We make small consumer electronics, with our own plastics moulding and circuit-board lines, and want to add a foldable camera quadcopter.
It is for hobby pilots who film trips and carry the aircraft in a bag.

1. Volume is 60,000 a year. Our moulds do not reliably fill edges thinner than 0.4 mm, and final assembly is by hand with small screwdrivers and soldering irons.
2. Ready to fly, with its battery, it must weigh less than 250 g, the registration limit in our main markets.
3. Folded, with its rotors on, it must fit a pouch of 165 x 125 x 65 mm. Folding takes no tools, and nothing may fold by itself in flight.
4. With rotors turning it must stay within a landing pad 400 mm square.
5. It must hover for 18 minutes on a charge, from a 7.4 V battery at a mean draw of 35 W, and be able to lift at least 1.5 times its own weight.
6. The user changes the battery without tools and must not be able to connect it upside down. It charges from a USB-C lead and shows its charge.
7. The camera records 2048 x 1152 video on a microSD card. The pilot points it anywhere from level to straight down. The full picture must stay level while the aircraft banks 30 degrees or pitches 20 degrees.
8. It must hold its position outdoors by satellite, and low over the ground where there is no reception.
9. It flies in dry weather from hard, level ground. A landing on one corner at three times its weight must not break it.
10. The user must be able to replace a broken rotor blade with a screwdriver.
11. Our repair bench must be able to reach the main electronics without dismantling the folding parts.

# The design

**What the pouch does to the layout**

The pouch and the 250 g limit pull against the 18 minutes. Endurance wants large rotors, and the pouch wants them gone. I settle on rotors 146 mm across: each blade reaches 68 mm from a pivot that stands 5.2 mm off the motor's axis. The motors stand 200 mm apart across and 163 mm along, so rotors one behind the other clear by 17 mm. The swept area is 346 x 310 mm, inside the pad.

One-piece rotors would save eight pivots. But a folded front motor lies 54 mm behind the middle of the aircraft and the nose 83 mm ahead of it, so a rigid rotor set lengthwise makes 83 + 54 + 73 = 210 mm. The blades therefore fold, each on one shoulder screw, and spin flings them open. The same screw answers the replacement need.

Four arms at one height would have to lie side by side along the body. That adds an 18.4 mm motor cup on each side, and the folded width goes from 112 to about 149 mm. So I put the front hinges 36.3 mm above the ground and the rear ones at 6.3 mm. The front arms fold back by 123 degrees and the rear ones forward by 125, one above the other. The rear pair folds first, because an open rear arm stands in the way of the long front leg.

**Lift and energy**

At 248 g the four discs, 0.067 m² together, need √(2.43³ / (2 × 1.2 × 0.067)) = 9.4 W of ideal power. I assume 30 % overall efficiency for motors and rotors this small, which gives 31 W. Electronics add about 4 W, hence 35 W. Two pouch cells of 1.5 Ah hold 7.4 × 1.5 = 11.1 Wh, or 19 minutes down to empty. They weigh 56 g, and larger ones would break the mass limit outright.

The motors are bought 1503 outrunners of 2,300 rpm per volt. That is 4.15 mN m per ampere, so the 1.8 A of hover gives 7.5 mN m against about 7 needed, and the 4 A peak gives 16.6 against 16. The main board holds the sum to 10 A, which I estimate lifts 420 to 450 g.

**Arms that stay open**

Each arm ends in a barrel between two lugs. A coil spring presses an acetal cam onto two 35 degree ridges in the barrel's floor, and at either end of travel the cam still stands on their flanks, so it holds the arm against its stop. With 0.8 mm wire, 6.3 mm outside and two active coils, the spring's rate is 12 N/mm; 1.8 mm of squeeze gives 22 N. Without any friction that holds 22 × tan 35° × 2.8 mm = 43 mN m. A motor's reaction is 16 mN m at most. Friction, even when greased, should bring the breakaway to about 0.1 N m.

The arms are PA6-GF30 channels, so the motor wires drop in from below. An open channel twists easily. A cover bonded along it closes a box about 8.8 x 10.4 mm on its wall centres, and the twisting stiffness rises from about 10 to 870 mm⁴. Two screws hold the cover while the epoxy cures. The price is that a broken wire costs the whole arm.

Three phase wires and a lamp lead leave through a window and lie stacked round the barrel's 4 mm high waist, so folding bends them gently. At the front an antenna coax lies outside them.

For the hard landing I take 261 g, for a reason given below: 3 × 0.261 × 9.81 = 7.7 N at one foot, 92 mm from the hinge, or 0.7 N m. The two journals sit about 7.3 mm apart, so each takes 97 N. On the lower post, 4.6 mm across and 1.8 mm long, that is 12 MPa.

**Three shells, so that the boards come free**

The belly carries the lower hinge posts, and the main body all four upper journals. If the front journals were in the top cover, lifting it would release arms, cams and springs. As it is, four screws free the cover and every hinge stays shut. The two shells that carry arms have mostly 1.3 mm walls, and most other covers 1.0 mm.

At this volume every plastic form is injection moulded, apart from a few die-cut films and pads. The main body is PC-ABS, with one slide for the nose and one for each flank's vents; belly and cover are ABS in two-plate tools. Outer walls lean by about 2 degrees and ribs by 0.7. The rotor blades' trailing edges stand 0.5 mm high: they slope by up to 27 degrees, so 0.4 mm would measure only 0.36 mm square to the blade, which is slightly too thin for our moulds.

**Keeping the picture level**

Levelling the picture electronically needs no motors. But a 16:9 frame turned by 30 degrees keeps only 1 / (cos 30° + 1.78 sin 30°) = 57 % of its width, about 1,170 of 2,048 pixels. A third motor for yaw would add several grams for something the aircraft can do by turning. I use two motors: one rolls a yoke, the other tilts the camera between its cheeks.

The axes cross near the camera's middle. Even 10 g held 1 mm off balance asks for 0.1 mN m, against a rating of 2 in tilt and 3 in roll. Roll reaches 35 degrees each way. Tilt runs from 35 degrees up to 115 down, which leaves 25 degrees of correction beyond straight down.

The gimbal hangs on four hollow silicone balls of about 0.2 N/mm each. With some 17 g on them it bounces at √(800 / 0.017) / 2π = 35 Hz. Hover at 7,000 rpm shakes at 117 Hz, so about a tenth gets through. The camera's lead passes 3.6 mm bores in the idler pin and roll shaft and ends on the gimbal's own driver board, so the whole unit comes out with two plugs pulled.

**Battery and electronics**

A battery hatch on top would take the place of the main board and the satellite receiver. The pack slides in from the tail instead, under a deck that carries both. Rails centre its nose before the contact blades meet. A rib off centre on its top strikes a stop in the belly if the pack is upside down, about 44 mm short of home. Pressing the latch by 2.3 mm frees its hook. The pack's own board holds the USB-C socket, charger, protection, power switch and four charge lamps.

The compass sits in the nose, away from the heavy currents of pack and rotor motors, and the pack's two output wires run side by side so that their fields largely cancel. The video module lies in the belly under an aluminium heat plate, beside its card window. An optical flow sensor looks down through the keel. A laser range sensor on the same board gives the height above ground, without which the flow can't be turned into metres.

**Assembly**

Arms are finished first, with motor, wires, cover and leg. They drop onto the belly's posts, followed by cams and springs, and the modules' leads are plugged in while the belly is open. The body comes down and four pivot screws close the hinges. The gimbal is hung, the arm wires are soldered from above, and the cover goes on. Blades and battery come last.

**Check against the brief**

- Volume: not shown yet. The forms suit moulding, but 60,000 aircraft take 8 x 60,000 = 480,000 blades a year; the mould cavities and the hours of hand assembly have to be worked out. Tools: missed. Besides screwdrivers and soldering irons, assembly needs adhesives and a small press. Can our line provide them?
- 0.4 mm edge: met. The blades' trailing edges stand 0.5 mm high, and with their slope of up to 27 degrees they measure 0.5 × cos 27° = 0.45 mm square to the blade.
- Mass under 250 g: missed. The budget is 248 g, but my sum of the pieces is about 261 g. Walls and blades are the first places to save. They must lose at least 13 g, plus whatever the changes below add, and still survive the hard landing.
- Pouch: met, at about 148 x 112 x 58 mm with the blades folded along the body.
- Folding without tools: met; the detent's 0.1 N m or so takes 0.1 / 0.086 = 1.2 N by hand at the motor.
- Staying open in flight: met against the motors' torque; air drag on the front arms and wear of the greased detent are to be tested.
- Pad: met, 346 x 310 mm.
- 18 minutes at 35 W: missed on paper. At 261 g hover needs about 37.5 W, and the full 11.1 Wh lasts 17.8 minutes. Back at 248 g it draws 35 W and has 19 minutes down to empty; a hover test must show that 18 are usable.
- Lift: about 1.6 to 1.7 times the weight at 261 g, to be tested.
- Battery change, upside-down stop, USB-C and charge display: met.
- Camera: resolution, card, pointing and levelling ranges met. On the ground a cheek touches before full roll.
- Position hold: to be tested, by satellite and low over the ground. Optical flow also needs the height above ground, and the laser range sensor beside it has a clear view: over the 3.2 mm from its face to the keel's underside its 27 degree cone widens by 3.2 × tan 13.5° = 0.8 mm to each side, and the window leaves 1.5 mm. It reaches 4 m at best, and less in bright sun.
- Dry weather: met; the body has open vents.
- Hard, level ground: to be tested. The keel clears it by only 0.4 mm, which warp or play in the arms can use up, and gravel or grass will touch. The tolerances from hinge to foot have to be added up before release, and the legs and feet lengthened to suit; the pouch leaves 65 - 58 = 7 mm of height for that.
- Hard landing: to be tested.
- Blade change: met, one screw each. Its thread lock must be renewed, so spare blades come with coated screws.
- Repair access: met for the main board, satellite receiver, compass and gimbal driver; missed for the video module and flow sensor, which lie in the belly and are reached only by opening the hinges. Both must sit on a floor panel that unscrews from below, with slack in their leads; it costs a few grams. How the belly stays stiff round the opening has to be worked out.

A hazard and a trade-off remain. I estimate the arms' first bending between 136 and 155 Hz, above hover, but the rotors pass through it on the way to the 160 Hz of full throttle. That could crack an arm and drop the aircraft on someone. The main board holds single rotors, which could reach 183 Hz, to 160 too, but the open arms must still be tuned to about 193 Hz by a tap test: a fifth above that, yet clear of the 233 Hz at which two blades pass in hover. From 136 Hz this takes (193 / 136)² = 2.0 times the stiffness, and adds weight. The arms' new section, and how much the hinges give, have to be worked out. And each front leg holds an antenna whose coax runs through the closed arm into the belly, so changing a leg means opening the aircraft and changing the arm too, unless the antenna can be peeled out.

**Still too heavy, and its arms too soft**

The model that follows still has the soft arms, the heavy walls, the closed belly floor and only 0.4 mm under its keel. All four hold up its release, the arms first.

design.py (build123d, millimetres) builds the pieces and their assembly, and ends with product, the parts list, where each made piece names the folder of its shop programs. Its other words: bodies: what moves as one, the first standing still; joins: how the copies of a body hold; joints: a tree, each at 0 in the pose drawn; after: joints that move first; lifted: off the floor for this move; stops: copies that meet at the end of a range; followers: pushed along until they touch; springs: their two ends; cables: drawn only; order: each copy with the way it comes from, and how far; show: about six seconds of the product at work; comes_out: pulls right out; yearly: how many are made in a year; spec: the ratings, loads, sizes and flows of such a product; drives: what moves each axis; tools: tool points with their payload; balances: it walks, flies, swims or balances. Part 1 of 3:

FILE: design.py
"""Folding camera quadcopter: the nose points to -y, the aircraft's left side to +x."""
import math
from functools import cache

from build123d import *


# ---- Mouldings
WALL, SHELL = 1.0, 1.3  # covers; the two shells that carry the arms
DRAFT = 0.7  # ribs, bosses and inner walls
SIDE_DRAFT = 2.0  # outer walls
PLAY = 0.2  # between mouldings that move on each other
GATE_ROOM = 0.55  # for what is left of a gate

# ---- Screws: shank, pilot hole, clearance hole, boss
SHELL_SCREW, SHELL_PILOT, SHELL_CLEAR, SHELL_BOSS = 1.7, 1.35, 2.0, 3.8
SMALL_SCREW, SMALL_PILOT, SMALL_CLEAR, SMALL_BOSS = 1.4, 1.1, 1.7, 3.1
MOTOR_SCREW, MOTOR_CLEAR = 1.6, 1.9

# ---- Fuselage; an outline is a list of corners (x, y, radius)
FLOOR_Z, CHINE_Z, SEAM_Z, DECK_Z = 3.0, 6.5, 20.5, 36.5
DECK_TOP = DECK_Z + SHELL
FLANK_X, WIDEST_X, SHOULDER_X, CHIN_X = 24.15, 24.7, 35.7, 23.2
CHIN_Y, SHOULDER_END_Y, SHOULDER_ROOT_Y, KNEE_Y, TAIL_Y = -41.0, -21.6, -12.0, 6.0, 51.0
NOSE = [(0, -84.4, 108), (22.1, -80.6, 4.5), (25.3, -72.8, 2), (SHOULDER_X, -66.3, 4)]
SHOULDER = [(SHOULDER_X, SHOULDER_END_Y, 2), (FLANK_X, SHOULDER_ROOT_Y, 0.3)]
TAIL = [(FLANK_X, 55.9, 6.5), (0, 58.8, 150)]
CROWN_R, CROWN_Z, RIM_Z, RIM_INSET, RIM_BEVEL, ROOM_INSET = 190.0, 51.0, 49.5, 0.4, 1.0, 1.8
SPINE = [(0, -74.4, 68), (16.5, -71.4, 4), (16.5, 50.5, 3.5), (0, 52.3, 100)]
SPINE_R, SPINE_Z, SPINE_EDGE_Z, SPINE_RUN = 115.0, 53.2, 52.0, 1.8
SKIRT_Z = 45.7
BAR_LENGTH, BAR_HEIGHT, BAR_Z = 26.4, 2.7, 43.6
POD_AT, POD_TURN, POD_SIZE, POD_DEPTH = (28.9, -72.9, 41.2), 32.0, 11.8, 4.0
INSERT_D, INSERT_SINK, INSERT_TAPER = 9.8, 1.4, 35.0
VENT_Y, VENT_LENGTH, VENT_HEIGHT, VENT_Z = (30.5, 39.2), 7.6, 1.7, 45.2
REAR_LUG = [(23.0, 16.8, 0), (35.6, 27.6, 1.6), (35.3, 45.6, 1.6), (23.0, 50.0, 0)]
LUG_TOP_Z, LUG_FALL = 26.1, 12.5
FRONT_LUG_Z, FRONT_LUG_RISE = 28.6, 11.5
KEEL_X, KEEL_Y, KEEL_Z = 10.3, (22.0, 50.4), 0.4
GIMBAL_HOLE_X, GIMBAL_HOLE_Y = 19.6, (-76.0, -40.6)
BULKHEAD_Y = -35.0
NOSE_SCREW_AT, TAIL_SCREW_AT = (27.0, -59.0), (14.0, 43.5)
POD_SEAM_Y, CHIN_SEAM_Y, NOSE_LIP = -63.0, -32.0, (26.0, -81.5, 34.3)  # the lip: its length, front and underside
WIRE_WALL_X, WIRE_WALL_Y, GUIDE_RAIL_Y = (19.8, 21.3), (21.0, 37.0), (-21.0, -7.0, -3.0)  # the rail: its end, and its lead-in

# ---- Arms; in an arm's own frame x runs from the pivot outward and y toward the low edge of its top
PIVOT_X, PIVOT_Y, ARM_TURN = 30.0, 32.0, 30.0
FRONT_FOLD, REAR_FOLD = 123.4, 124.9  # until the arm lies against the flank
REAR_ARM_Z, FRONT_ARM_Z = 6.3, 36.3
ARM_IN, ARM_OUT, ARM_HIGH, ARM_LOW, ROOT_HIGH = -0.8, 9.0, 12.2, 9.5, 9.3
SEAM_AT, SEAM_SLANT, SEAM_WIDE, SEAM_DEEP, END_PLAY = 67.2, 0.5, 0.25, 0.12, 0.25
COVER_FROM, COVER_Z, COVER_THICK = 21.0, 0.4, 1.0
COVER_SCREW_X, COVER_SCREW_Y, COVER_BOSS_Z = (27.0, 56.5), 5.7, 1.6
COVER_END, COVER_LIP, COVER_LIP_Z, BOND_LINE = 76.5, 0.9, 2.2, 0.1
BARREL_D, WAIST_D, WAIST_Z, WINDOW_END = 11.2, 8.9, (2.9, 6.9), 11.5
BORE_D, BORE_FLOOR, POST_D, POST_TOP, HINGE_PLAY = 6.8, 2.1, 4.6, 5.4, 0.15
SPLINE_D, KEY_WIDE, KEY_AT = 3.75, 1.2, 40.0
JOURNAL_D, JOURNAL_BORE, JOURNAL_Z, SPRING_SEAT = 8.4, 6.45, 7.7, 9.4
LOBE_HIGH, LOBE_CREST, LOBE_FLANK, LOBE_AT, CAM_LIFT, CAM_TOP, CAM_FLAT = 1.0, 0.5, 35.0, 62.5, 0.4, 4.6, 2.8
SHELF_Z, SHELF_X, SHELF_Y = FRONT_ARM_Z + ROOT_HIGH + END_PLAY, 32.8, -23.0  # the upper front lugs, under the cover
MOTOR_AT, CUP_D, CUP_RIM, CUP_FLOOR, CUP_FLOOR_THICK = (85.4, 8.0), 18.4, 8.6, 6.7, 1.2
REAR_DROP, UNDER_SHARE = 2.0, 0.6  # the rear cups lie lower, their undersides by a share of that
LEG_TURN = 11.0
LEG_TOP, LEG_FOOT = (2.3, 11.0, 5.0), (2.8, 9.4, 4.0)  # inner face, outer face, half width
FOOT_TOP, FOOT_FOOT = (-0.8, 8.2, 3.7), (0.2, 7.2, 2.9)
LEG_SPIGOT, FOOT_SPIGOT = (10.6, 8.0, 4.6, -7.5), (8.7, 5.6, 2.9, -4.6)  # end of the web, place and half width of the flange, tip
SPIGOT_FROM, SPIGOT_THICK, ANTENNA_LONG = 3.35, 1.3, 26.0
LEG_SCREW_AT, LAMP_X, LAMP_D = (-2.0, 5.9), -5.4, 2.6
PHASE_WIRE = 1.0  # AWG 24 in thin FEP

# ---- Motors and blades
BELL_D, BELL_FROM, BELL_TOP = 18.4, 2.2, 10.0
BASE_D, BASE_THICK, MOTOR_PCD, SHAFT_D = 12.6, 1.8, 9.0, 2.0
STATOR_D, STATOR_Z, SLOTS, POLES = 15.0, (3.1, 6.1), 9, 12  # size 1503
MOTOR_BEARING_D, MOTOR_BEARING_W, MOTOR_BEARING_Z = 5.0, 2.5, (0.3, 4.4)  # MR52ZZ
BLADE_PIVOT, BLADE_TURN, BLADE_RANGE = 5.2, 44.3, (-105, 134)
EYE_D, EYE_HIGH, SHOULDER_D, SHOULDER_LONG, HEAD_D, HEAD_HIGH, THREAD_LONG, RUN_OUT = 5.8, 3.95, 3.0, 4.1, 5.8, 0.9, 2.5, 0.5
BLADE_CAMBER, BLADE_EDGE = 0.05, 0.5
# along the span: leading edge (y, z), trailing edge (y, z), thickness
BLADE_ROWS = [(1.9, 1.6, 2.5, -1.6, 1.6, 1.6), (6, 3.6, 3.3, -4.5, 1.3, 1.5), (10, 4.9, 3.8, -7.7, 0.2, 1.4),
              (14, 5.5, 4.0, -10.4, -0.8, 1.4), (20, 5.7, 4.0, -11.1, -0.9, 1.4), (30, 5.2, 4.0, -9.7, 0.2, 1.3),
              (45, 3.7, 3.9, -7.7, 1.6, 1.2), (58, 1.8, 4.2, -6.3, 3.0, 1.1), (63.5, 0.6, 4.4, -5.6, 3.6, 1.05),
              (66.5, -0.4, 4.5, -5.0, 4.0, 1.0), (68, -1.8, 4.5, -3.8, 4.3, 1.0)]

# ---- Gimbal; camera and yoke are built about the point where the two axes cross
GIMBAL_AT = (0, -72.0, 17.0)
CAMERA_WAIST, CAMERA_FACE, CAMERA_BACK = (22.8, 21.0, 5.0), (21.8, 19.6, 4.9), (20.0, 16.0, 4.0)
FACE_Y, BACK_Y = -8.4, 9.5
BEZEL, BEZEL_WIDE, BEZEL_SINK, LENS_D = (20.8, 18.6, 4.4), 1.0, 0.2, 9.6
SENSOR_Y, SENSOR_SCREW_AT, FACE_PLATE_THICK = 3.2, (6.3, 5.0), 0.5
CHEEK_D, CHEEK_X, CAP_THICK = 18.4, (11.9, 17.2), 1.2
YOKE_HALF, YOKE_INNER_Y, YOKE_BACK_Y, CAP_END_Y = 7.0, 13.5, 18.5, 14.5
TILT_MOTOR_D, TILT_EAR, TILT_EAR_X, TILT_SHAFT, TILT_FLAT, TILT_HUB = 10.0, 6.75, 15.35, 3.0, 1.1, 4.0
TRUNNION_X, TRUNNION_LONG, TRUNNION_PRESS = 11.2, 2.6, 0.06  # the shoulders that centre the camera, and the seats behind them
IDLER_D, IDLER_SHANK, LEAD_BORE, IDLER_BEARING = 4.97, 4.5, 3.6, (5.0, 8.0, 2.5)  # bearing MR85ZZ
IDLER_LEAD_IN = (0.15, 0.4, 0.2)  # the shank's taper and its length, and the journal's chamfer
TILT_STOP = (10.2, 8.6)  # inner face and tip
ROLL_MOTOR_D, ROLL_MOTOR_LONG, ROLL_SCREW_X, ROLL_STOP_HALF = 14.0, 7.5, 4.2, 4.0
DAMPER_X, DAMPER_Y, DAMPER_PAD, PLATE_Z = 13.7, (-70.5, -46.2), 3.4, 37.0
DAMPER_D, DAMPER_NECK, DAMPER_HIGH, DAMPER_WALL, DAMPER_LAND = 8.4, 4.0, 5.0, 0.55, 0.45
EAR_Z = PLATE_Z + SHELL + DAMPER_HIGH
GIMBAL_BOARD_AT, GIMBAL_BOARD_SCREW, GIMBAL_BOARD_Z = -60.0, (6.5, 8.5), 40.8
DRIVER_ROWS, DRIVER_TOP = (8.4, 4.4), GIMBAL_BOARD_Z + 3.2  # the driver's sockets
ROLL_RANGE, TILT_RANGE = 35, (-35, 115)  # the pilot sets 0 to 90; the roll and the rest of the tilt steady the camera

# ---- Battery
PACK_Y, PACK_Z, PACK_HALF, PACK_DRAFT = (-22.0, 46.5), 23.5, (19.7, 10.5), 0.55
CELL, CELL_Y, CELL_Z, CELL_PAD = (35.0, 62.0, 8.0), -15.0, 22.6, (26.0, 50.0, 3.0)
KEY_X, KEY_Z, KEY_STOP_Y = 4.0, 35.5, 22.2  # the rib on top of the pack, and what stops it upside down
THERMISTOR, THERMISTOR_AT, THERMISTOR_PADS = (2.4, 14.0, 0.5), (-14.6, 24.0), (-17.2, (23.6, 20.0))
CAP_Y, CAP_TOP = 51.15, 45.4
TRAY_X, TRAY_Z = 21.6, (7.4, 35.2)
PORT_Z, PORT_X, BUTTON_X, PANEL, PANEL_Y = 13.3, 8.2, -9.3, (33.0, 9.4), 57.6
BUTTON, BUTTON_TRAVEL, BUTTON_PLAY = (11.6, 6.4), 0.25, 0.2
GAUGE_PITCH, GAUGE_Z, GAUGE_SLOT, GUIDE_Y = 8.4, 25.2, (1.3, 4.0), 55.0
HOOK_PLAY, HOOK_HIGH, HOOK_HALF, HOOK_FROM, HOOK_RAMP = 0.45, 1.4, 5.5, 51.3, 20.0
LATCH_HALF, LATCH_SILL, LATCH_TRAVEL, LATCH_Y, LATCH_SPRING_Z = 7.5, 32.4, 2.3, (52.3, 54.8, 56.0), (35.2, 43.0)
PACK_BOARD, PACK_BOARD_AT = (39.0, 22.5), (49.3, 20.2)
PACK_SCREW_AT, PACK_SCREW_Y, CAP_SCREW_AT = (17.3, 11.0), 47.9, (13.5, 39.8)  # the lower pair also clamps the board
INSULATOR, INSULATOR_Z, TAB_HOLE = (36.4, 9.0, 0.25), 20.0, 2.5
TAB_X, TAB_Z, OUTLET_X = 8.0, (28.6, 21.6), 17.2  # where the upper and the lower cell and the socket's wires meet the board
PLUG_Z, PLUG_TOP, PLUG_SCREW_AT = 26.0, 31.0, (12.0, -27.0)

# ---- Boards and modules
BOARD_THICK = 1.0
MAIN_BOARD, MAIN_BOARD_AT, MAIN_SCREW = (36.0, 66.0), (0, -5.5, 41.7), (15.0, 30.0)
BRIDGE_Y, PHASE_X, PHASE_PITCH, ARM_LAMP_AT, POWER_PAD = 18.5, 11.9, 4.0, (16.2, (8.6, 11.3)), (2.0, -24.4)  # on the main board
SOCKET_INSET, SOCKET_HIGH, NOSE_SOCKET_X = 3.4, 6.3, {"gimbal": -8.4, "compass": 0.8, "nose lamp": 9.0}  # top entry, with the plug in
LAMP_BOARD, LAMP_BOARD_AT, LAMP_LEAD_AT = (32.0, 10.0), (0, -76.8, DECK_TOP + 5), (10.5, 40.1)
GPS_SIZE, GPS_Y = 20.0, 38.8
COMPASS_SIZE, COMPASS_Y, COMPASS_Z = 10.0, -64.0, 51.9  # in the nose, away from the pack's and the motors' current
VIDEO_SIZE, VIDEO_Y, VIDEO_Z, VIDEO_SCREW = (40.0, 30.0), -2.0, 7.4, (-17.0, 12.0)
HEAT_PLATE, HEAT_PLATE_Z, HEAT_PLATE_THICK, HEAT_SCREW_Y = (30.0, 44.0), 10.6, 0.5, 19.4
FLOW_Y, FLOW_Z, FLOW_SCREW_Y = 34.0, 5.2, 6.5
RANGE_X, RANGE_CHIP, RANGE_WINDOW = 5.1, (2.5, 4.9), (3.0, 6.4)  # the laser range sensor, beside the flow sensor's lens


# ---------------------------------------------------------------- Sketches and features
def tan(degrees):
    return math.tan(math.radians(degrees))


def polar(r, degrees):
    return r * math.cos(math.radians(degrees)), r * math.sin(math.radians(degrees))


def rect(x0, x1, y0, y1, r=0):
    return [(x0, y0, r), (x1, y0, r), (x1, y1, r), (x0, y1, r)]


def centred(w, h, r=0, at=(0, 0)):
    return rect(at[0] - w / 2, at[0] + w / 2, at[1] - h / 2, at[1] + h / 2, r)


def oval(w, h, at=(0, 0)):
    return centred(w, h, min(w, h) / 2, at)


def both(half):
    """A whole outline from its half on the +x side."""
    return [*half, *((-c[0], *c[1:]) for c in reversed(half) if c[0])]


def outline(corners, z=0.0, inset=0.0):
    """The closed wire through rounded corners at height z, moved inward by inset."""
    points = [Vector(c[0], c[1], z) for c in corners]
    hand = math.copysign(1, sum(a.cross(b).Z for a, b in zip(points, points[1:] + points[:1])))
    bends = []
    for k, corner in enumerate(corners):
        come, go = (points[k] - points[k - 1]).normalized(), (points[(k + 1) % len(points)] - points[k]).normalized()
        turn = math.atan2(come.cross(go).Z, come.dot(go)) * hand
        inward = Vector(-come.Y - go.Y, come.X + go.X).normalized() * hand
        tip = points[k] + inward * (inset / math.cos(turn / 2))
        r = max(corner[2] - inset * math.copysign(1, turn), 0.15) if len(corner) > 2 and corner[2] else 0
        reach, sag = r * abs(math.tan(turn / 2)), math.copysign(r / math.cos(turn / 2) - r, turn)
        bends.append((tip - come * reach, tip + inward * sag, tip + go * reach))
    edges = []
    for bend, following in zip(bends, bends[1:] + bends[:1]):
        if (bend[2] - bend[0]).length > 1e-6:
            edges.append(Edge.make_three_point_arc(*bend))
        if (following[0] - bend[2]).length > 1e-6:
            edges.append(Edge.make_line(bend[2], following[0]))
    return Wire(edges)


def lofted(*sections, plane=Plane.XY):
    """A ruled loft through sections (corners, height, inset)."""
    return Solid.make_loft([outline(*s) for s in sections], ruled=True).transform_shape(plane.reverse_transform)


def prism(corners, z0, z1, draft=DRAFT, inset=0.0, plane=Plane.XY):
    """An extrusion that has the outline at z0 and narrows by draft toward z1."""
    if draft:
        return lofted((corners, z0, inset), (corners, z1, inset + abs(z1 - z0) * tan(draft)), plane=plane)
    return Solid.extrude(Face(outline(corners, z0, inset)), (0, 0, z1 - z0)).transform_shape(plane.reverse_transform)


def prism_y(corners, y0, y1, draft=DRAFT, inset=0.0):
    return prism(corners, -y0, -y1, draft, inset, Plane.XZ)


def prism_x(corners, x0, x1, draft=DRAFT, inset=0.0):
    return prism(corners, x0, x1, draft, inset, Plane.YZ)


def block(x0, x1, y0, y1, z0, z1):
    return prism(rect(x0, x1, y0, y1), z0, z1, 0)


def pin(d, z0, z1, at=(0, 0), draft=DRAFT, plane=Plane.XY):
    """A boss or core pin of diameter d at z0 that narrows by draft toward z1."""
    long = abs(z1 - z0)
    foot = Plane(plane.from_local_coords((*at, z0)), plane.x_dir, plane.z_dir * (z1 - z0))
    return Solid.make_cone(d / 2, d / 2 - long * tan(draft), long, foot) if draft else Solid.make_cylinder(d / 2, long, foot)


def pin_y(d, y0, y1, at=(0, 0), draft=DRAFT):
    return pin(d, -y0, -y1, at, draft, Plane.XZ)


def pin_x(d, x0, x1, at=(0, 0), draft=DRAFT):
    return pin(d, x0, x1, at, draft, Plane.YZ)


def bore(d, z0, z1, at=(0, 0), plane=Plane.XY):
    return pin(d, z0, z1, at, 0, plane)


def turned(profile, arc=360.0, start=0.0):
    """A revolve of corners (radius, height) about z."""
    section = Face(outline(profile)).transform_shape(Plane.XZ.reverse_transform)
    return Solid.revolve(section, arc, Axis.Z).rotate(Axis.Z, start)


def vault(top, r=CROWN_R):
    """All that lies under an arc across the fuselage with its crown at z = top."""
    edge = top - r + math.sqrt(r * r - 70 * 70)
    ends = [(70, -130, edge), (70, -130, -40), (-70, -130, -40), (-70, -130, edge)]
    wire = Wire([Edge.make_three_point_arc(ends[3], (0, -130, top), ends[0]), *(Edge.make_line(a, b) for a, b in zip(ends, ends[1:]))])
    return Solid.extrude(Face(wire), (0, 240, 0))


def pair(*shapes):
    """Features of the left side, with their mirror images."""
    return [*shapes, *(s.mirror(Plane.YZ) for s in shapes)]


def join(*shapes):
    for shape in shapes:
        add(shape)


def cut(*shapes):
    for shape in shapes:
        add(shape, mode=Mode.SUBTRACT)


def keep(shape):
    add(shape, mode=Mode.INTERSECT)


def other_hand(piece, about=Plane.XZ):
    with BuildPart() as part:
        add(piece)
        mirror(about=about, mode=Mode.REPLACE)
    return part.part


# ---------------------------------------------------------------- Fold hinges, as the shells carry them
def at_rear_hinge(shape):
    return Location((PIVOT_X, PIVOT_Y, REAR_ARM_Z), (0, 0, ARM_TURN)) * shape


def at_front_hinge(shape):
    return Pos(0, 0, FRONT_ARM_Z - REAR_ARM_Z) * at_rear_hinge(shape).mirror(Plane.XZ)


def stop_y(x, gap=0.03):
    """Distance from the middle, at x, of the shoulder on which an open arm stops."""
    return PIVOT_Y + (x - PIVOT_X) * tan(ARM_TURN) + (ARM_OUT + gap) / math.cos(math.radians(ARM_TURN))


def spline(z0, z1, grow=0.0, draft=DRAFT):
    """Four keys that hold the detent cam on its post; they are spaced so that it goes on only the right way."""
    keys = prism(centred(2 * POST_D, KEY_WIDE + 2 * grow), z0, z1, draft) & pin(POST_D - 0.05 + 2 * grow, z0, z1, draft=draft)
    return pin(SPLINE_D + 2 * grow, z0, z1, draft=draft) + [keys.rotate(Axis.Z, s * KEY_AT) for s in SIDES]


def hinge_post():
    """The lower journal, and the spline above it."""
    return bore(POST_D, -1, BORE_FLOOR) + spline(BORE_FLOOR, POST_TOP)


def hinge_post_hole():
    return pin(SHELL_CLEAR, -4, POST_TOP + 0.1, draft=0.55)


def hinge_journal(top):
    """The upper journal: a cup round the spring's end, with the screw boss in its middle."""
    r, inner, land = JOURNAL_D / 2, JOURNAL_BORE / 2, ROOT_HIGH + END_PLAY
    cup = turned([(0, SPRING_SEAT), (inner, SPRING_SEAT), (inner, JOURNAL_Z), (r - 0.15, JOURNAL_Z), (r, JOURNAL_Z + 0.15), (r, land), (r + (top - land) * tan(DRAFT), top), (0, top)])
    return cup + pin(SHELL_BOSS, SPRING_SEAT + 0.1, POST_TOP)


def journal_coring(top):
    """Four pockets above the spring's seat in a rear journal."""
    pocket = pin(JOURNAL_BORE - 0.1, SPRING_SEAT - 0.1, top, draft=0.55) - pin(SHELL_BOSS + 0.1, SPRING_SEAT - 0.1, top, draft=-0.55)
    return pocket - [prism(centred(*size), SPRING_SEAT - 0.2, top + 0.1, -0.55) for size in ((JOURNAL_D, 0.9), (0.9, JOURNAL_D))]


def hinge_pilot(top):
    return pin(SHELL_PILOT + 0.08, POST_TOP - 0.1, top, draft=0.55)


# ---------------------------------------------------------------- Fuselage
COVER_PLAN = both(NOSE + SHOULDER + TAIL)
BODY_PLAN = both([*NOSE, (SHOULDER_X, -stop_y(SHOULDER_X), 0), (FLANK_X, -stop_y(FLANK_X), 0), (FLANK_X, TAIL_Y + 3, 0)])
HULL_PLAN = both([(CHIN_X - 0.3, CHIN_Y - 10), (WIDEST_X, KNEE_Y), (WIDEST_X, TAIL_Y + 10)])
SEAM_LINE = [(-130, DECK_Z), (SHOULDER_ROOT_Y - 1, DECK_Z), (SHOULDER_ROOT_Y + 1, 34.5), (-5.0, 34.3, 4), (-0.5, SEAM_Z, 3), (110, SEAM_Z)]
POD_PLANE = Plane(POD_AT, (*polar(1, POD_TURN), 0), (*polar(1, POD_TURN - 90), 0))
SIDES = (1, -1)
MAIN_SCREWS = [(s * MAIN_SCREW[0], MAIN_BOARD_AT[1] + t * MAIN_SCREW[1]) for s in SIDES for t in SIDES]
DAMPERS = [(s * DAMPER_X, y) for s in SIDES for y in DAMPER_Y]
VIDEO_SCREWS = [(s * VIDEO_SCREW[0], VIDEO_Y + s * VIDEO_SCREW[1]) for s in SIDES]
HEAT_SCREWS = [(0, VIDEO_Y + s * HEAT_SCREW_Y) for s in SIDES]
FLOW_SCREWS = [(0, FLOW_Y + s * FLOW_SCREW_Y) for s in SIDES]


def under_seam():
    return prism_x([*SEAM_LINE, (110, -40), (-130, -40)], -70, 70, 0)


def flank_inset(z):
    """How far the body's outer wall has leant in at height z."""
    return (z - DECK_Z) * tan(SIDE_DRAFT)


def pack_gap(y):
    """What the battery case has lost on each side at y through its draft."""
    return (PACK_Y[1] - y) * tan(PACK_DRAFT)


def side_seam(y, z0, z1):
    """A fine upright groove on each side, widest at z1; what lies deeper than the seam is to be taken off it."""
    return prism(rect(-50, 50, y - SEAM_WIDE / 2, y + SEAM_WIDE / 2), z0, z1, -0.6)


def spine(wall=0.0):
    low, high = CROWN_Z - 2.5, SPINE_Z + 0.3
    bevel = lofted(*((both(SPINE), z - wall, (z - SPINE_EDGE_Z) * SPINE_RUN + wall / 4) for z in (low, high)))
    return bevel & vault(SPINE_Z - wall, SPINE_R - wall)


def cover_room():
    return prism(COVER_PLAN, RIM_Z - 8, SPINE_Z, inset=ROOM_INSET + WALL) & (vault(CROWN_Z - WALL) + spine(WALL))


@cache
def make_top_cover():
    with BuildPart() as part:
        join(prism(COVER_PLAN, SKIRT_Z, CROWN_Z + 1, 1, RIM_INSET - 0.05))
        keep(vault(CROWN_Z))
        chamfer(part.faces().filter_by(GeomType.CYLINDER).sort_by(SortBy.AREA)[-1].edges(), RIM_BEVEL)
        cut(vault(RIM_Z) & block(-50, 50, -100, CAP_Y, 30, 60))
        join(spine() - vault(CROWN_Z - 0.5))
        # lips inside the body's rim
        lip = (prism(COVER_PLAN, CROWN_Z, SKIRT_Z - 2, inset=ROOM_INSET) & vault(RIM_Z + 0.3)) - vault(RIM_Z - 1.3)
        join(lip & block(-40, 40, -9, 24, 40, 60), lip & block(-40, 40, -62, -50, 40, 60))
        cut(cover_room())
        # seat of the battery's hook
        cut(prism(rect(-HOOK_HALF - 0.5, HOOK_HALF + 0.5, CAP_Y - 1, LATCH_Y[2] + HOOK_PLAY), SKIRT_Z - 0.1, SKIRT_Z + 2.6, 0))
        # screw bosses, and the flat for the compass
        roof = CROWN_Z - WALL / 2
        for at in (NOSE_SCREW_AT, TAIL_SCREW_AT):
            top = roof - at[0] ** 2 / (2 * CROWN_R) + (1.6 if at is TAIL_SCREW_AT else 0)
            join(*pair(pin(SHELL_BOSS + 0.2, top, DECK_TOP, at)))
            cut(*pair(pin(SHELL_PILOT + 0.08, DECK_TOP - 0.1, DECK_TOP + 9, at, 0.55)))
        join(prism(centred(COMPASS_SIZE + 1, COMPASS_SIZE + 1, 1, (0, COMPASS_Y)), COMPASS_Z, SPINE_Z - WALL / 2, -DRAFT))
    return part.part


def body_upper_room():
    return prism(BODY_PLAN, DECK_TOP, RIM_Z + 1, -0.55, ROOM_INSET) & prism(rect(-50, 50, -100, TAIL_Y - ROOM_INSET), DECK_TOP, RIM_Z + 1, -0.55)


def lug_top(drop=0.0):
    """All under the sloping top of a rear lug."""
    z = LUG_TOP_Z - drop
    return prism_y([(15, 0), (45, 0), (45, z - (45 - WIDEST_X) * tan(LUG_FALL)), (15, z + (WIDEST_X - 15) * tan(LUG_FALL))], 0, 60, 0)


def rear_mouth(x=21.3, gap=0.03):
    """The outline of the opening in which a rear arm swings."""
    return [(x, REAR_LUG[0][1] + 0.85 - gap), (45, REAR_LUG[0][1] + 0.85 - gap), (45, stop_y(45, gap)), (x, stop_y(x, gap))]


def lug_room():
    plan = [(20, 15.5, 0), *REAR_LUG[1:3], (20, 50.9, 0)]
    return prism(plan, SEAM_Z - 6, LUG_TOP_Z + 1, inset=SHELL + 0.2) & lug_top(SHELL + 0.05) & block(22.5, 45, 0, 60, 0, 40)


def body_lower_room():
    skirt = prism(rect(-FLANK_X, FLANK_X, SHOULDER_ROOT_Y - 5, 70), SEAM_Z - 6, DECK_Z, SIDE_DRAFT, flank_inset(SEAM_Z - 6) + SHELL)
    return skirt + pair(lug_room())


def gimbal_hole():
    return prism(rect(-GIMBAL_HOLE_X, GIMBAL_HOLE_X, *GIMBAL_HOLE_Y, 3), DECK_Z - 0.5, EAR_Z, 3)


def shelf_plan():
    """An upper front lug spans the corner between the flank and the arm's stop."""
    x = FLANK_X - 0.7
    return [(x, -stop_y(x) - 0.7), (SHELF_X, -stop_y(SHELF_X) - 0.7), (SHELF_X, SHELF_Y - 5, 2), (x, SHELF_Y)]


def under_shelf():
    """The room under it, which opens downward."""
    return prism(shelf_plan(), SHELF_Z, DECK_Z - 1, -3) + pin(JOURNAL_D + 0.6, SHELF_Z, DECK_Z - 1, (PIVOT_X, -PIVOT_Y), -3)


def wire_notch():
    """Open downward, so that the body comes down over leads that are already plugged in the belly."""
    return prism(rect(FLANK_X - 2.2, PIVOT_X - 4.5, -PIVOT_Y - 2.6, -PIVOT_Y + 4.6), SHELF_Z, DECK_Z - 1, -3)


def wire_wall(root, edge):
    """Keeps a rear arm's wires, and their slack when it is folded, out of the battery's way; its rear end leads the pack in."""
    (x, back), (front, rear) = WIRE_WALL_X, WIRE_WALL_Y
    plan = [(x, front), (FLANK_X - 0.5, front), (FLANK_X - 0.5, front + back - x), (back, front + back - x), (back, rear - 3.4), (back + 0.9, rear - 0.45, 0.5), (x + 0.9, rear, 0.5), (x, rear - 3)]
    return prism(plan, root, edge, 0.55)


def wire_slot():
    """Where those wires come up through the deck."""
    return prism(rect(WIRE_WALL_X[1] + 0.05, FLANK_X - ROOM_INSET + 0.3, WIRE_WALL_Y[0] + 1.7, WIRE_WALL_Y[1] - 3.5, 0.6), DECK_Z - 0.1, DECK_TOP + 0.1, 0)


def bar_slot(grow=0.0):
    return oval(BAR_LENGTH + 2 * grow, BAR_HEIGHT + 2 * grow, (0, BAR_Z))


def vent_slots():
    return [prism_x(oval(VENT_LENGTH, VENT_HEIGHT, (y, VENT_Z)), FLANK_X - 3, FLANK_X + 1, 0) for y in VENT_Y]


@cache
def rear_lug():
    with BuildPart() as part:
        join(prism(REAR_LUG, SEAM_Z, LUG_TOP_Z + 2, SIDE_DRAFT))
        keep(lug_top())
        chamfer(part.faces().sort_by(Axis.Z)[-1].edges().sort_by(Axis.X)[1:], RIM_BEVEL)
        low = REAR_ARM_Z + ROOT_HIGH + END_PLAY
        join(prism(REAR_LUG, SEAM_Z, low, 1, 0.15) & prism(rear_mouth(WIDEST_X - WALL, -0.2), SEAM_Z, low))
    return part.part


@cache
def make_body():
    with BuildPart() as part:
        join(prism(BODY_PLAN, SEAM_Z - 1, RIM_Z + 1, SIDE_DRAFT, flank_inset(SEAM_Z - 1)))
        keep(prism(rect(-60, 60, -100, TAIL_Y), SEAM_Z - 1, RIM_Z + 1, 0.55))
        cut(under_seam())
        # corner pods, each with the conical seat of its insert
        half = POD_SIZE / 2
        face, root = centred(POD_SIZE, POD_SIZE, 2.8), rect(-half - 0.3, half + 3.7, -half - 0.1, half + 0.1, 2.8)
        pod = lofted((face, 0, 0.6), (face, -0.6, 0), (root, -POD_DEPTH, 0), plane=POD_PLANE)
        pod -= prism(BODY_PLAN, DECK_Z, DECK_Z - 2, 0, -0.1)
        join(*pair(pod, rear_lug()))
        cut(*pair(pin(INSERT_D + 2 * tan(INSERT_TAPER) + 0.3, 1, -INSERT_SINK, draft=INSERT_TAPER, plane=POD_PLANE)))
        cut(*pair(pin(INSERT_D / 2, -1, -INSERT_SINK - GATE_ROOM, draft=INSERT_TAPER, plane=POD_PLANE)))  # room for the insert's gate
        keep(vault(RIM_Z))
        cut(side_seam(POD_SEAM_Y, DECK_Z - 1, RIM_Z) - prism(BODY_PLAN, DECK_Z - 2, RIM_Z + 1, SIDE_DRAFT, flank_inset(DECK_Z - 2) + SEAM_DEEP))
        join(*pair(under_shelf() & prism(BODY_PLAN, DECK_Z, SHELF_Z, -0.55)))
        cut(body_upper_room(), body_lower_room())
        cut(prism_y(bar_slot(), -86, -79.5, 0), *pair(*vent_slots()))
        # upper journals of the rear arms
        roof = LUG_TOP_Z - (PIVOT_X - WIDEST_X) * tan(LUG_FALL) - REAR_ARM_Z
        join(*pair(at_rear_hinge(hinge_journal(roof + 1)) & lug_top(0.5)))
        join(*pair(prism(rect(PIVOT_X + 3, SHOULDER_X - 0.9, PIVOT_Y - 2.8, PIVOT_Y + 2.8), LUG_TOP_Z, REAR_ARM_Z + ROOT_HIGH + 0.4) & lug_top(0.5)))
        cut(*pair(at_rear_hinge(hinge_pilot(roof - 2)), at_rear_hinge(journal_coring(roof - 2))))
        # upper lugs and journals of the front arms, and the notches for their wires
        shelf = prism(shelf_plan(), SHELF_Z, RIM_Z + 1, 0) + at_front_hinge(hinge_journal(RIM_Z - FRONT_ARM_Z))
        join(*pair(shelf & (vault(RIM_Z) + (vault(CROWN_Z - WALL - 0.05) & block(0, SHELF_X, -60, 0, 0, 60)))))
        cut(*pair(at_front_hinge(hinge_pilot(RIM_Z - FRONT_ARM_Z)), wire_notch()))
        # grooves in the tail wall for the heads of the pack's screws
        x = CAP_SCREW_AT[0]
        join(*pair(prism(rect(x - 2.9, x + 2.9, TAIL_Y - 2.9, TAIL_Y - 1), DECK_Z + 0.5, RIM_Z) & vault(RIM_Z)))
        cut(*pair(prism(rect(x - 1.7, x + 1.7, TAIL_Y - 1.3, TAIL_Y + 1), DECK_TOP, RIM_Z + 1, -0.55)))
        # ears for the gimbal's dampers
        for y in DAMPER_Y:
            join(*pair(prism(rect(GIMBAL_HOLE_X - 0.6, GIMBAL_HOLE_X + 1.3, y - 2.5, y + 2.5), DECK_Z + 0.5, EAR_Z + SHELL)))
        cut(gimbal_hole())
        for y in DAMPER_Y:
            x, half = DAMPER_X - DAMPER_PAD, DAMPER_PAD
            join(*pair(prism([(x, y - half, 3), (DAMPER_X + 2, y - half), (GIMBAL_HOLE_X + 0.6, y - 2.2), (GIMBAL_HOLE_X + 0.6, y + 2.2), (DAMPER_X + 2, y + half), (x, y + half, 3)], EAR_Z, EAR_Z + SHELL, 0)))
        cut(*(bore(DAMPER_NECK, EAR_Z - 0.1, EAR_Z + 2, at) for at in DAMPERS))
        # slots for the lamp board, bosses for the main board, a fence for the GPS module
        x, y = LAMP_BOARD[0] / 2, LAMP_BOARD_AT[1]
        join(*pair(prism(rect(x - 1, x + 1.6, y - 4, y + 1.5), DECK_Z + 0.5, DECK_TOP + 7) & prism(BODY_PLAN, DECK_Z, RIM_Z, 0, 0.8)))
        cut(prism(rect(-x - 0.1, x + 0.1, y - BOARD_THICK - 0.03, y + 0.03), DECK_TOP, RIM_Z, -0.55))
        join(*(pin(SMALL_BOSS + 0.7, DECK_Z + 0.5, MAIN_BOARD_AT[2], at) for at in MAIN_SCREWS))
        cut(*(pin(SMALL_PILOT + 0.04, MAIN_BOARD_AT[2] + 0.1, DECK_TOP - 0.1, at) for at in MAIN_SCREWS))
        join(*pair(prism(rect(GPS_SIZE / 2 + 0.2, GPS_SIZE / 2 + 0.3 + SHELL, GPS_Y - 9, GPS_Y + 1), DECK_Z + 0.5, DECK_TOP + 2)))
        # under the deck: the battery's upper rails, the guides that centre its nose before the blades meet, the wires' walls, and the bosses of its plug
        for x in (-9.5, 9.5 - SHELL):
            rail = [(y, PACK_Z + PACK_HALF[1] - pack_gap(y) + PLAY) for y in (PACK_Y[0] + 2, PACK_Y[1] - 3)]
            join(prism_x([(PACK_Y[0] + 2, DECK_Z + 0.5), *rail, (PACK_Y[1] - 1, DECK_Z + 0.5)], x, x + SHELL, 0))
        (end, knee, mouth), x = GUIDE_RAIL_Y, PACK_HALF[0] + 0.1
        face = [(x - pack_gap(end), end), (x - pack_gap(knee), knee), (x - pack_gap(knee) + 1.3, mouth)]
        join(*pair(prism([*face, *((x + 1.5, y - back) for (x, y), back in zip(reversed(face), (0.45, 0.2, 0)))], DECK_Z + 0.5, PLUG_Z + 2, 0.55), wire_wall(DECK_Z + 0.5, SEAM_Z + 0.1)))
        join(*pair(pin(SHELL_BOSS + 0.3, DECK_Z + 0.5, PLUG_TOP, PLUG_SCREW_AT)))
        cut(*pair(pin(SHELL_PILOT + 0.05, PLUG_TOP - 0.1, DECK_Z + 0.2, PLUG_SCREW_AT, 0.55)))
        # holes in the deck for screws, wires and cooling air
        cut(*(h for at in (NOSE_SCREW_AT, TAIL_SCREW_AT) for h in pair(bore(SHELL_CLEAR, DECK_Z - 0.1, DECK_TOP + 0.1, at))))
        holes = [rect(-5, 5, -33, -26, 1.5), *(rect(x0, x1, y, y + 11, 2) for y in (-20, -6, 8) for x0, x1 in ((-15.8, -10.2), (-7.5, 7.5), (10.2, 15.8)))]
        cut(*(prism(h, DECK_Z - 0.1, DECK_TOP + 0.1, 0) for h in holes))
        cut(*pair(prism(rect(17.6, FLANK_X - 1, -PIVOT_Y - 1, -PIVOT_Y + 4.4, 1), DECK_Z - 0.1, DECK_TOP + 0.1, 0), wire_slot()))
    return part.part


def hull(wall=0.0):
    bevel = CHINE_Z - FLOOR_Z
    levels = [(FLOOR_Z + wall, 0.5 + bevel + 0.4 * wall), (CHINE_Z + 0.4 * wall, 0.5 + wall), (SEAM_Z, wall), (DECK_Z + 1, wall - 0.3)]
    return lofted(*((HULL_PLAN, *level) for level in levels))


def tray_bottom(lift=0.0):
    """All above the underside of the nose and the front lugs."""
    along = prism_x([(-90, 36.4 + lift), (-46, 29.6 + lift), (-46, 20), (0, 20), (0, 45), (-90, 45)], -60, 60, 0)
    across = prism_y(both([(15, FRONT_LUG_Z - 9 * tan(FRONT_LUG_RISE) + lift), (45, FRONT_LUG_Z + 21 * tan(FRONT_LUG_RISE) + lift), (45, 45)]), -100, 0, 0)
    return along & across


LUG_POCKET = [(FLANK_X + 0.9, -43, 1), (SHOULDER_X - 1.4, -43, 1), (SHOULDER_X - 1.4, SHOULDER_END_Y - 0.7, 1), (FLANK_X + 0.9, SHOULDER_ROOT_Y - 2.9, 1)]
LUG_PLATE_Z, LUG_SCREW_Z = FRONT_ARM_Z - 2.0, FRONT_ARM_Z - 3.6


def nose_opening():
    x = GIMBAL_HOLE_X + 0.2
    return prism(both([(13, -79.6, 3), (x, -75.5, 3), (x, CHIN_Y + 0.7, 0)]), 24, DECK_Z + 1, -DRAFT)


def chin_opening():
    return prism_y(both([(18.4, FLOOR_Z + SHELL + 0.4), (20.8, CHINE_Z + 0.6), (21.3, DECK_Z + 1)]), CHIN_Y - 0.3, CHIN_Y + 3, 0) & block(-30, 30, -60, 0, 0, 40)


def card_window():
    """The way in for a microSD card, 11 wide."""
    return prism(rect(19.9, WIDEST_X + 1, VIDEO_Y - 6.5, VIDEO_Y + 6.5, 0.5), FLOOR_Z - 1, VIDEO_Z - 0.3)


def rear_hinge_room():
    return prism(rear_mouth(), REAR_ARM_Z - 0.05, SEAM_Z + 1, -0.55)


def front_hinge_seat():
    end = SHOULDER_ROOT_Y + 1
    return prism([(FLANK_X, -stop_y(FLANK_X)), (40, -stop_y(40)), (40, end), (FLANK_X, end)], FRONT_ARM_Z - 0.05, DECK_Z + 1, 0)


def belly_length():
    return prism(rect(-60, 60, CHIN_Y - 0.3, TAIL_Y + 0.15), DECK_Z + 1, 0, 0.55)


def belly_rooms():
    """The hollows of the hull, the keel and the tray under the nose."""
    return [hull(SHELL) & prism(rect(-60, 60, CHIN_Y + 1.7, 70), DECK_Z + 1, 0, 0.55),
            prism(rect(-KEEL_X, KEEL_X, *KEEL_Y, 2), FLOOR_Z + 1.5, KEEL_Z + SHELL, 5, SHELL - 0.1),
            prism(both([*NOSE, (SHOULDER_X, -46.5, 0)]), DECK_Z + 1, FRONT_LUG_Z, SIDE_DRAFT, SHELL) & tray_bottom(SHELL) & block(-40, 40, -74, 0, 0, 40),
            *pair(prism([(21.2, -49), (33, -49), (30, -44.4), (23.7, -44.4), (23.7, -42.7), (21.2, -42.7)], DECK_Z + 1, FRONT_LUG_Z) & tray_bottom(SHELL + 0.05))]


@cache
def make_belly():
    with BuildPart() as part:
        join(hull())
        keep(belly_length())
        cut(side_seam(CHIN_SEAM_Y, FRONT_LUG_Z - 1, FLOOR_Z - 1) - hull(SEAM_DEEP))
        join(prism(both([*NOSE, SHOULDER[0], (FLANK_X - 1, SHOULDER_ROOT_Y + 0.8, 0)]), DECK_Z, FRONT_LUG_Z - 3, SIDE_DRAFT) & tray_bottom())
        join(prism(rect(-KEEL_X, KEEL_X, *KEEL_Y, 2), FLOOR_Z + 0.5, KEEL_Z, 5))
        join(prism(rect(-NOSE_LIP[0] / 2, NOSE_LIP[0] / 2, NOSE_LIP[1], NOSE_LIP[1] + 1.5, 0.5), DECK_Z - 0.5, NOSE_LIP[2], 3))
        # lower rear lugs, with the shoulders that stop the open arms
        lug = prism(REAR_LUG, SEAM_Z, FLOOR_Z + 0.4, 1) + prism(rect(19, 24, 18.5, 49.2), CHINE_Z, FLOOR_Z + 0.4)
        join(*pair(lug))
        keep(under_seam())
        cut(*belly_rooms(), nose_opening(), chin_opening(), card_window())
        cut(*pair(prism([(25.2, stop_y(25.2) + 1.6), (30.6, stop_y(30.6) + 1.6), (25.2, 47.8)], SEAM_Z + 1, FLOOR_Z + 1.6, 0.55)))
        cut(*pair(rear_hinge_room()))
        # front lugs: the face that the arm turns on, and the pocket under it
        cut(*pair(front_hinge_seat(), prism(LUG_POCKET, FRONT_LUG_Z - 1, LUG_PLATE_Z)))
        for place in (at_front_hinge, at_rear_hinge):
            join(*pair(place(hinge_post())))
            cut(*pair(place(hinge_post_hole())))
        cut(*pair(bore(SHELL_BOSS, FLOOR_Z, REAR_ARM_Z - 1.5, (PIVOT_X, PIVOT_Y))))
        # screw cups in the nose, and the driver's way to the tail screws
        join(*pair(pin(6.4, FRONT_LUG_Z, DECK_Z, NOSE_SCREW_AT) & tray_bottom(0.5)))
        cut(*pair(pin(SHELL_BOSS, FRONT_LUG_Z, DECK_Z - 1.1, NOSE_SCREW_AT), bore(SHELL_CLEAR, DECK_Z - 2, DECK_Z + 1, NOSE_SCREW_AT)))
        cut(*pair(bore(4.4, FLOOR_Z - 1, FLOOR_Z + 2, TAIL_SCREW_AT)))
        # bulkhead with air inlets; the battery's lower rails and rear guides, the wires' walls, and the stop for the pack's key
        join(prism(rect(-30, 30, BULKHEAD_Y - 1, BULKHEAD_Y + 1), FLOOR_Z, DECK_Z - 0.1, 0.55) & hull(0.5))
        cut(*(prism(centred(5, 4, at=(x, BULKHEAD_Y)), DECK_Z - 8, DECK_Z + 1, -1) for x in (-13, 0, 13)))
        for y0, y1 in ((PACK_Y[0] + 0.5, PACK_Y[0] + 3.5), (16, PACK_Y[1] - 0.7)):
            slope = [(y, PACK_Z - PACK_HALF[1] + pack_gap(y) - 0.1) for y in (y1 - 1, y0 - 1)]
            lead = prism_x([(y0 - 1, 0), (y1 + 1, 0), (y1 + 1, slope[0][1] - 1.5), *slope], 15, 20, 0)
            join(*pair(prism(rect(16.8, 18.3, y0, y1), FLOOR_Z + 0.5, 15, 0.55) & lead))
        y = PACK_Y[1] - 3.5
        x = PACK_HALF[0] - pack_gap(y) + 0.15
        guide = prism([(x, y - 1.2), (26, y - 1.2), (26, y + 1), (x + 1.3, y + 1), (x, y - 0.4)], FLOOR_Z, SEAM_Z - 0.5, 0.55)
        join(*pair(prism(rect(17.5, 21, y - 1.1, y + 0.4), FLOOR_Z + 0.5, 12, 0.55), guide & hull(0.5) & block(0, 30, -30, 60, FLOOR_Z + 0.6, 30)))
        join(*pair(wire_wall(FLOOR_Z + 0.6, SEAM_Z - 0.1) & block(0, WIRE_WALL_X[1] + 1, 0, 60, 0, 30) & hull(0.3)))
        x, y = -KEY_X, KEY_STOP_Y
        stop = [(x + 3, y), (x + 3, y - 1.6), (x - 4.6, y - 1.6), (x - 4.6, y + 5), (x - 3.2, y + 5), (x - 3.2, y)]
        join(prism(stop, KEEL_Z + 1, PACK_Z - PACK_HALF[1], 0.55) - block(-20, 20, 0, KEEL_Y[0] + 0.6, 0, FLOOR_Z + 0.5))
        # bosses for the video module, its heat plate and the flow sensor; lens hole, the laser's window and outlet slots
        for spots, low, top in ((VIDEO_SCREWS, FLOOR_Z, VIDEO_Z), (HEAT_SCREWS, FLOOR_Z, HEAT_PLATE_Z), (FLOW_SCREWS, KEEL_Z, FLOW_Z)):
            join(*(pin(SMALL_BOSS + 0.7, low + 0.5, top, at) for at in spots))
            cut(*(pin(SMALL_PILOT + 0.04, top + 0.1, max(top - 5, low + 0.7), at) for at in spots))
        cut(bore(5.4, KEEL_Z - 1, KEEL_Z + 2, (0, FLOW_Y)), prism(oval(*RANGE_WINDOW, (RANGE_X, FLOW_Y)), KEEL_Z - 1, KEEL_Z + 2, 0))
        cut(*(prism(oval(1.6, 18, (x, VIDEO_Y)), FLOOR_Z - 1, FLOOR_Z + 2, 0) for x in (-12, -8, -4, 0, 4)))
    return part.part

@cache
def make_lug_cover_left():
    """Closes the pocket under a front hinge, held by the pivot screw."""
    with BuildPart() as part:
        join((prism(LUG_POCKET, FRONT_LUG_Z - 1, LUG_PLATE_Z, inset=0.1) & tray_bottom()) - tray_bottom(WALL))
        cut(block(20, 40, -50, LUG_POCKET[0][1] + GATE_ROOM, 20, 40))
        join(pin(5.8, FRONT_LUG_Z, LUG_PLATE_Z, (PIVOT_X, -PIVOT_Y)) & tray_bottom(0.5))
        cut(pin(SHELL_BOSS, FRONT_LUG_Z - 1, LUG_SCREW_Z, (PIVOT_X, -PIVOT_Y)), bore(SHELL_CLEAR, FRONT_LUG_Z, DECK_Z, (PIVOT_X, -PIVOT_Y)))
    return part.part


def make_lug_cover_right():
    return other_hand(make_lug_cover_left(), Plane.YZ)


@cache
def make_light_bar():
    with BuildPart() as part:
        join(prism_y(bar_slot(1.0), -79.0, -86, 1) & prism(BODY_PLAN, DECK_TOP, RIM_Z, -0.55, ROOM_INSET))  # flange
        join(prism_y(bar_slot(-0.05), -80, -86, 0) & prism(BODY_PLAN, DECK_Z, RIM_Z, SIDE_DRAFT, -0.05))
    return part.part


@cache
def make_corner_insert():
    """A hatched disc; z = 0 is the face of its pod."""
    top, pitch = -0.25, 1.5
    with BuildPart() as part:
        join(pin(INSERT_D + 2 * top * tan(INSERT_TAPER), top, -INSERT_SINK, draft=INSERT_TAPER))
        chamfer(part.edges().sort_by(Axis.Z)[-1], 0.2)
        groove = prism_x([(-0.25, top + 0.1), (0, top - 0.15), (0.25, top + 0.1)], -6, 6, 0)
        cut(*((Pos(0, pitch * k) * groove).rotate(Axis.Z, turn) for turn in (45, -45) for k in range(-2, 3)))
    return part.part


# ---------------------------------------------------------------- Arms
def seam_x(y, gap=0.0):
    """Where the slanted seam near the arm's end crosses y."""
    return SEAM_AT - SEAM_SLANT * y + gap


NECK = [(MOTOR_AT[0], ARM_IN, 0), (MOTOR_AT[0], 14, 0), (78.6, 13, 0), (74, ARM_OUT, 5)]
ARM_PLAN = [(2.4, -4.7, 0), (6.6, ARM_IN, 4), *NECK, (4.5, ARM_OUT, 2.5), (-3.3, 4.1, 0)]
CHANNEL_PLAN = [(3, ARM_IN, 0), *NECK, (3, ARM_OUT, 3)]
NECK_PLAN = [(seam_x(ARM_IN, 0.1), ARM_IN, 0), *NECK, (seam_x(ARM_OUT, 0.1), ARM_OUT, 0)]
LEG_FRAME = Location((*MOTOR_AT, 0), (0, 0, LEG_TURN))
MOTOR_SCREWS = [polar(MOTOR_PCD / 2, 60 + 120 * k) for k in range(3)]
LEG_SCREWS = [(LEG_SCREW_AT[0], s * LEG_SCREW_AT[1]) for s in SIDES]


def leg_section(inner, outer, half):
    return [(inner, -half, 1.5), (outer - 0.4, -half, 1.3), (outer + 0.2, 0, 2 * half), (outer - 0.4, half, 1.3), (inner, half, 1.5)]


def under_arm(drop, lift=0.0):
    """All below the arm's underside beyond its root; it falls along the neck of a rear arm."""
    z, drop = COVER_Z + lift, drop * UNDER_SHARE
    return prism_y([(COVER_FROM, z), (68, z), (75, z - drop), (130, z - drop), (130, -60), (COVER_FROM, -60)] if drop else rect(COVER_FROM, 130, -60, z), -30, 50, 0)


def arm_roof(drop, wall=0.0):
    """All under the arm's top, which falls across it, has a bevel on its high edge and sinks to the motor's cup."""
    section = [(-12, -8), (20, -8), (20, ARM_LOW), (ARM_OUT - 0.7, ARM_LOW), (ARM_IN + 1.0, ARM_HIGH), (-12, ARM_HIGH - 9)]
    across = prism_x([(y, z - wall) for y, z in section], 12, 110, 0) + block(-10, 12, -12, 20, -8, ROOT_HIGH + 1)
    rim, top = CUP_RIM - drop - 1.2 * wall, ARM_HIGH + 0.3
    return across & prism_y([(-10, -8), (110, -8), (110, rim), (77.5, rim), (69.5 - 0.5 * drop, top - 1.2 * wall), (-10, top)], -12, 20, 0)


def arm_step(wall=0.0):
    """What is left off the top toward the root, up a slanted ramp."""
    return prism([(-10, -10), (27.5 + wall, -10), (12.3 + wall, 11.5), (-10, 11.5)], ROOT_HIGH - wall, ARM_HIGH + 1, -50)


def arm_room(drop):
    """The wires' channel, and the hollow under the motor's cup."""
    low, ceiling = COVER_Z - drop - 1, CUP_FLOOR - CUP_FLOOR_THICK - drop
    channel = prism(CHANNEL_PLAN, low, ARM_HIGH, inset=WALL - 0.05) & arm_roof(drop, WALL)
    channel -= [arm_step(WALL), pin(BARREL_D - 0.8, low - 1, ARM_HIGH, draft=-DRAFT)]
    channel -= [pin(CUP_D + 0.1, ceiling, ARM_HIGH + 1, MOTOR_AT, -DRAFT), pin(BELL_D + 3.4, CUP_RIM - drop - 1.1, ARM_HIGH + 1, MOTOR_AT, -5)]
    lug = LEG_FRAME * prism(leg_section(*LEG_TOP), low, 3.6, inset=WALL)
    return channel + pin(CUP_D - 2 * WALL, low, ceiling, MOTOR_AT) + ([] if drop else [lug])


def arm_waist(reach=-7.0):
    """The groove round the barrel and the window beside it, through which the wires pass."""
    r = WAIST_D / 2
    plan = [(-7, reach), (WINDOW_END + 0.1 - 0.02 * reach, reach), (WINDOW_END, 1.2), (r + 0.06, 1.2), (r - 0.04, -r, r - 0.1), (0.04 - r, -r, r - 0.1), (-r - 0.15, 5), (-7, 5)]
    return prism(plan, 0, ROOT_HIGH, 0) & prism_y(rect(-9, WINDOW_END, *WAIST_Z, 0.7), 5, reach, -DRAFT)


def arm_pocket():
    return prism([(8.6, 0.4, 0.3), (18.4, 0.4, 0.3), (11.6, 6.6, 0.3)], ROOT_HIGH - WALL - 0.2, ROOT_HIGH + 0.5, 0)


def arm_seam(drop):
    """The slanted line near the arm's end, moulded as a groove."""
    line = prism([(seam_x(-3), -3), (seam_x(-3, SEAM_WIDE), -3), (seam_x(11, SEAM_WIDE), 11), (seam_x(11), 11)], -1, ARM_HIGH + 1, -0.6)
    return line - (prism(rect(50, 80, ARM_IN, ARM_OUT), -1, ARM_HIGH + 0.5, 0.6, SEAM_DEEP) & arm_roof(drop, SEAM_DEEP))


def flank(z):
    """The point at height z of a lobe's flank, across the lobe."""
    return LOBE_CREST / 2 + (BORE_FLOOR + LOBE_HIGH - z) / tan(LOBE_FLANK), z


def lobes():
    """Two ridges on the floor of the barrel."""
    ridge = prism_x(both([flank(BORE_FLOOR - 0.2), flank(BORE_FLOOR + LOBE_HIGH)]), 1.2, 3.7, 0) & bore(BORE_D + 0.6, 0, ROOT_HIGH)
    return [ridge.rotate(Axis.Z, LOBE_AT + turn) for turn in (0, 180)]


def leg_spigot(drop):
    """Crossed ribs under the cup that reach down into the leg or foot and take its side loads."""
    (end, flange, half, tip), floor = FOOT_SPIGOT if drop else LEG_SPIGOT, CUP_FLOOR - drop
    ribs = rect(SPIGOT_FROM, end, -SPIGOT_THICK / 2, SPIGOT_THICK / 2), centred(SPIGOT_THICK, 2 * half, at=(flange, 0))
    web, cross = (LEG_FRAME * prism(rib, floor - 0.5, tip, 0.55) for rib in ribs)
    outside_cup = block(70, 110, -10, 30, 4, floor) - bore(CUP_D - WALL, 0, floor, MOTOR_AT)
    return web + cross - outside_cup - (under_arm(drop) - stem(drop, WALL + 0.12))


def arm(drop):
    low, rim, floor = COVER_Z - drop * UNDER_SHARE, CUP_RIM - drop, CUP_FLOOR - drop
    with BuildPart() as part:
        join(prism(ARM_PLAN, -1, ARM_HIGH + 0.5, 0.6), pin(BARREL_D, 0, ROOT_HIGH + 0.5))
        keep(arm_roof(drop))
        join(pin(CUP_D, low, rim, MOTOR_AT))
        if not drop:
            lug = leg_section(*LEG_TOP)
            join(LEG_FRAME * lofted((lug, low, 0), (lug, 4.1, 0.1), (lug, 4.8, 0.8)))
        cut(pin(BELL_D + 1.2, rim, ARM_HIGH + 1, MOTOR_AT, -5), pin(CUP_D - 2.3, floor, rim + 1, MOTOR_AT, -DRAFT))
        cut(arm_step(), arm_room(drop), arm_waist(), arm_pocket(), arm_seam(drop))
        cut(under_arm(drop), block(-10, COVER_FROM, -10, 15, -2, 0))
        # the two bearings, and between them the bore with the detent's lobes
        seat = JOURNAL_D + HINGE_PLAY
        cut(pin(BORE_D, BORE_FLOOR, ROOT_HIGH + 1, draft=-0.55), bore(seat, JOURNAL_Z - 0.1, ROOT_HIGH + 1), pin(seat, ROOT_HIGH - 0.15, ROOT_HIGH + 0.1, draft=-45))
        join(*lobes())
        cut(bore(POST_D + HINGE_PLAY, -1, BORE_FLOOR + LOBE_HIGH + 0.5), pin(POST_D + HINGE_PLAY + 0.8, -0.1, 0.3, draft=45))
        # bosses for the wire cover
        for x in COVER_SCREW_X:
            join(prism(rect(x - 1.7, x + 1.7, COVER_SCREW_Y - 1.7, ARM_OUT - 0.3, 1.2), ARM_HIGH, COVER_BOSS_Z) & arm_roof(drop, 0.5))
            cut(pin(SMALL_PILOT + 0.05, COVER_BOSS_Z - 0.1, ARM_LOW - 0.8, (x, COVER_SCREW_Y), 0.55))
        # holes for the motor's screws, shaft and wires; spigot and bosses for the leg
        cut(*(LEG_FRAME * bore(d, floor - 2, floor + 1, at) for d, at in [(5.0, (0, 0)), *((MOTOR_CLEAR, at) for at in MOTOR_SCREWS)]))
        cut(LEG_FRAME * turned(rect(6.2, 7.85, floor - 1.5, floor + 0.5), 44, 172))
        join(leg_spigot(drop))
        for x, y in LEG_SCREWS:
            join(LEG_FRAME * prism(centred(SMALL_BOSS, SMALL_BOSS + 0.9, 1.2, (x, y * 1.08)), floor - 0.5, low))
            cut(LEG_FRAME * pin(SMALL_PILOT + 0.04, low - 0.1, floor - 1.2, (x, y)))
    return part.part


@cache
def make_arm_front_right():
    return arm(0)


@cache
def make_arm_rear_left():
    return arm(REAR_DROP)


def make_arm_front_left():
    return other_hand(make_arm_front_right())


def make_arm_rear_right():
    return other_hand(make_arm_rear_left())


def cover_screw_seats():
    return [bore(2.9, -2, COVER_BOSS_Z - COVER_THICK, (x, COVER_SCREW_Y)) for x in COVER_SCREW_X]
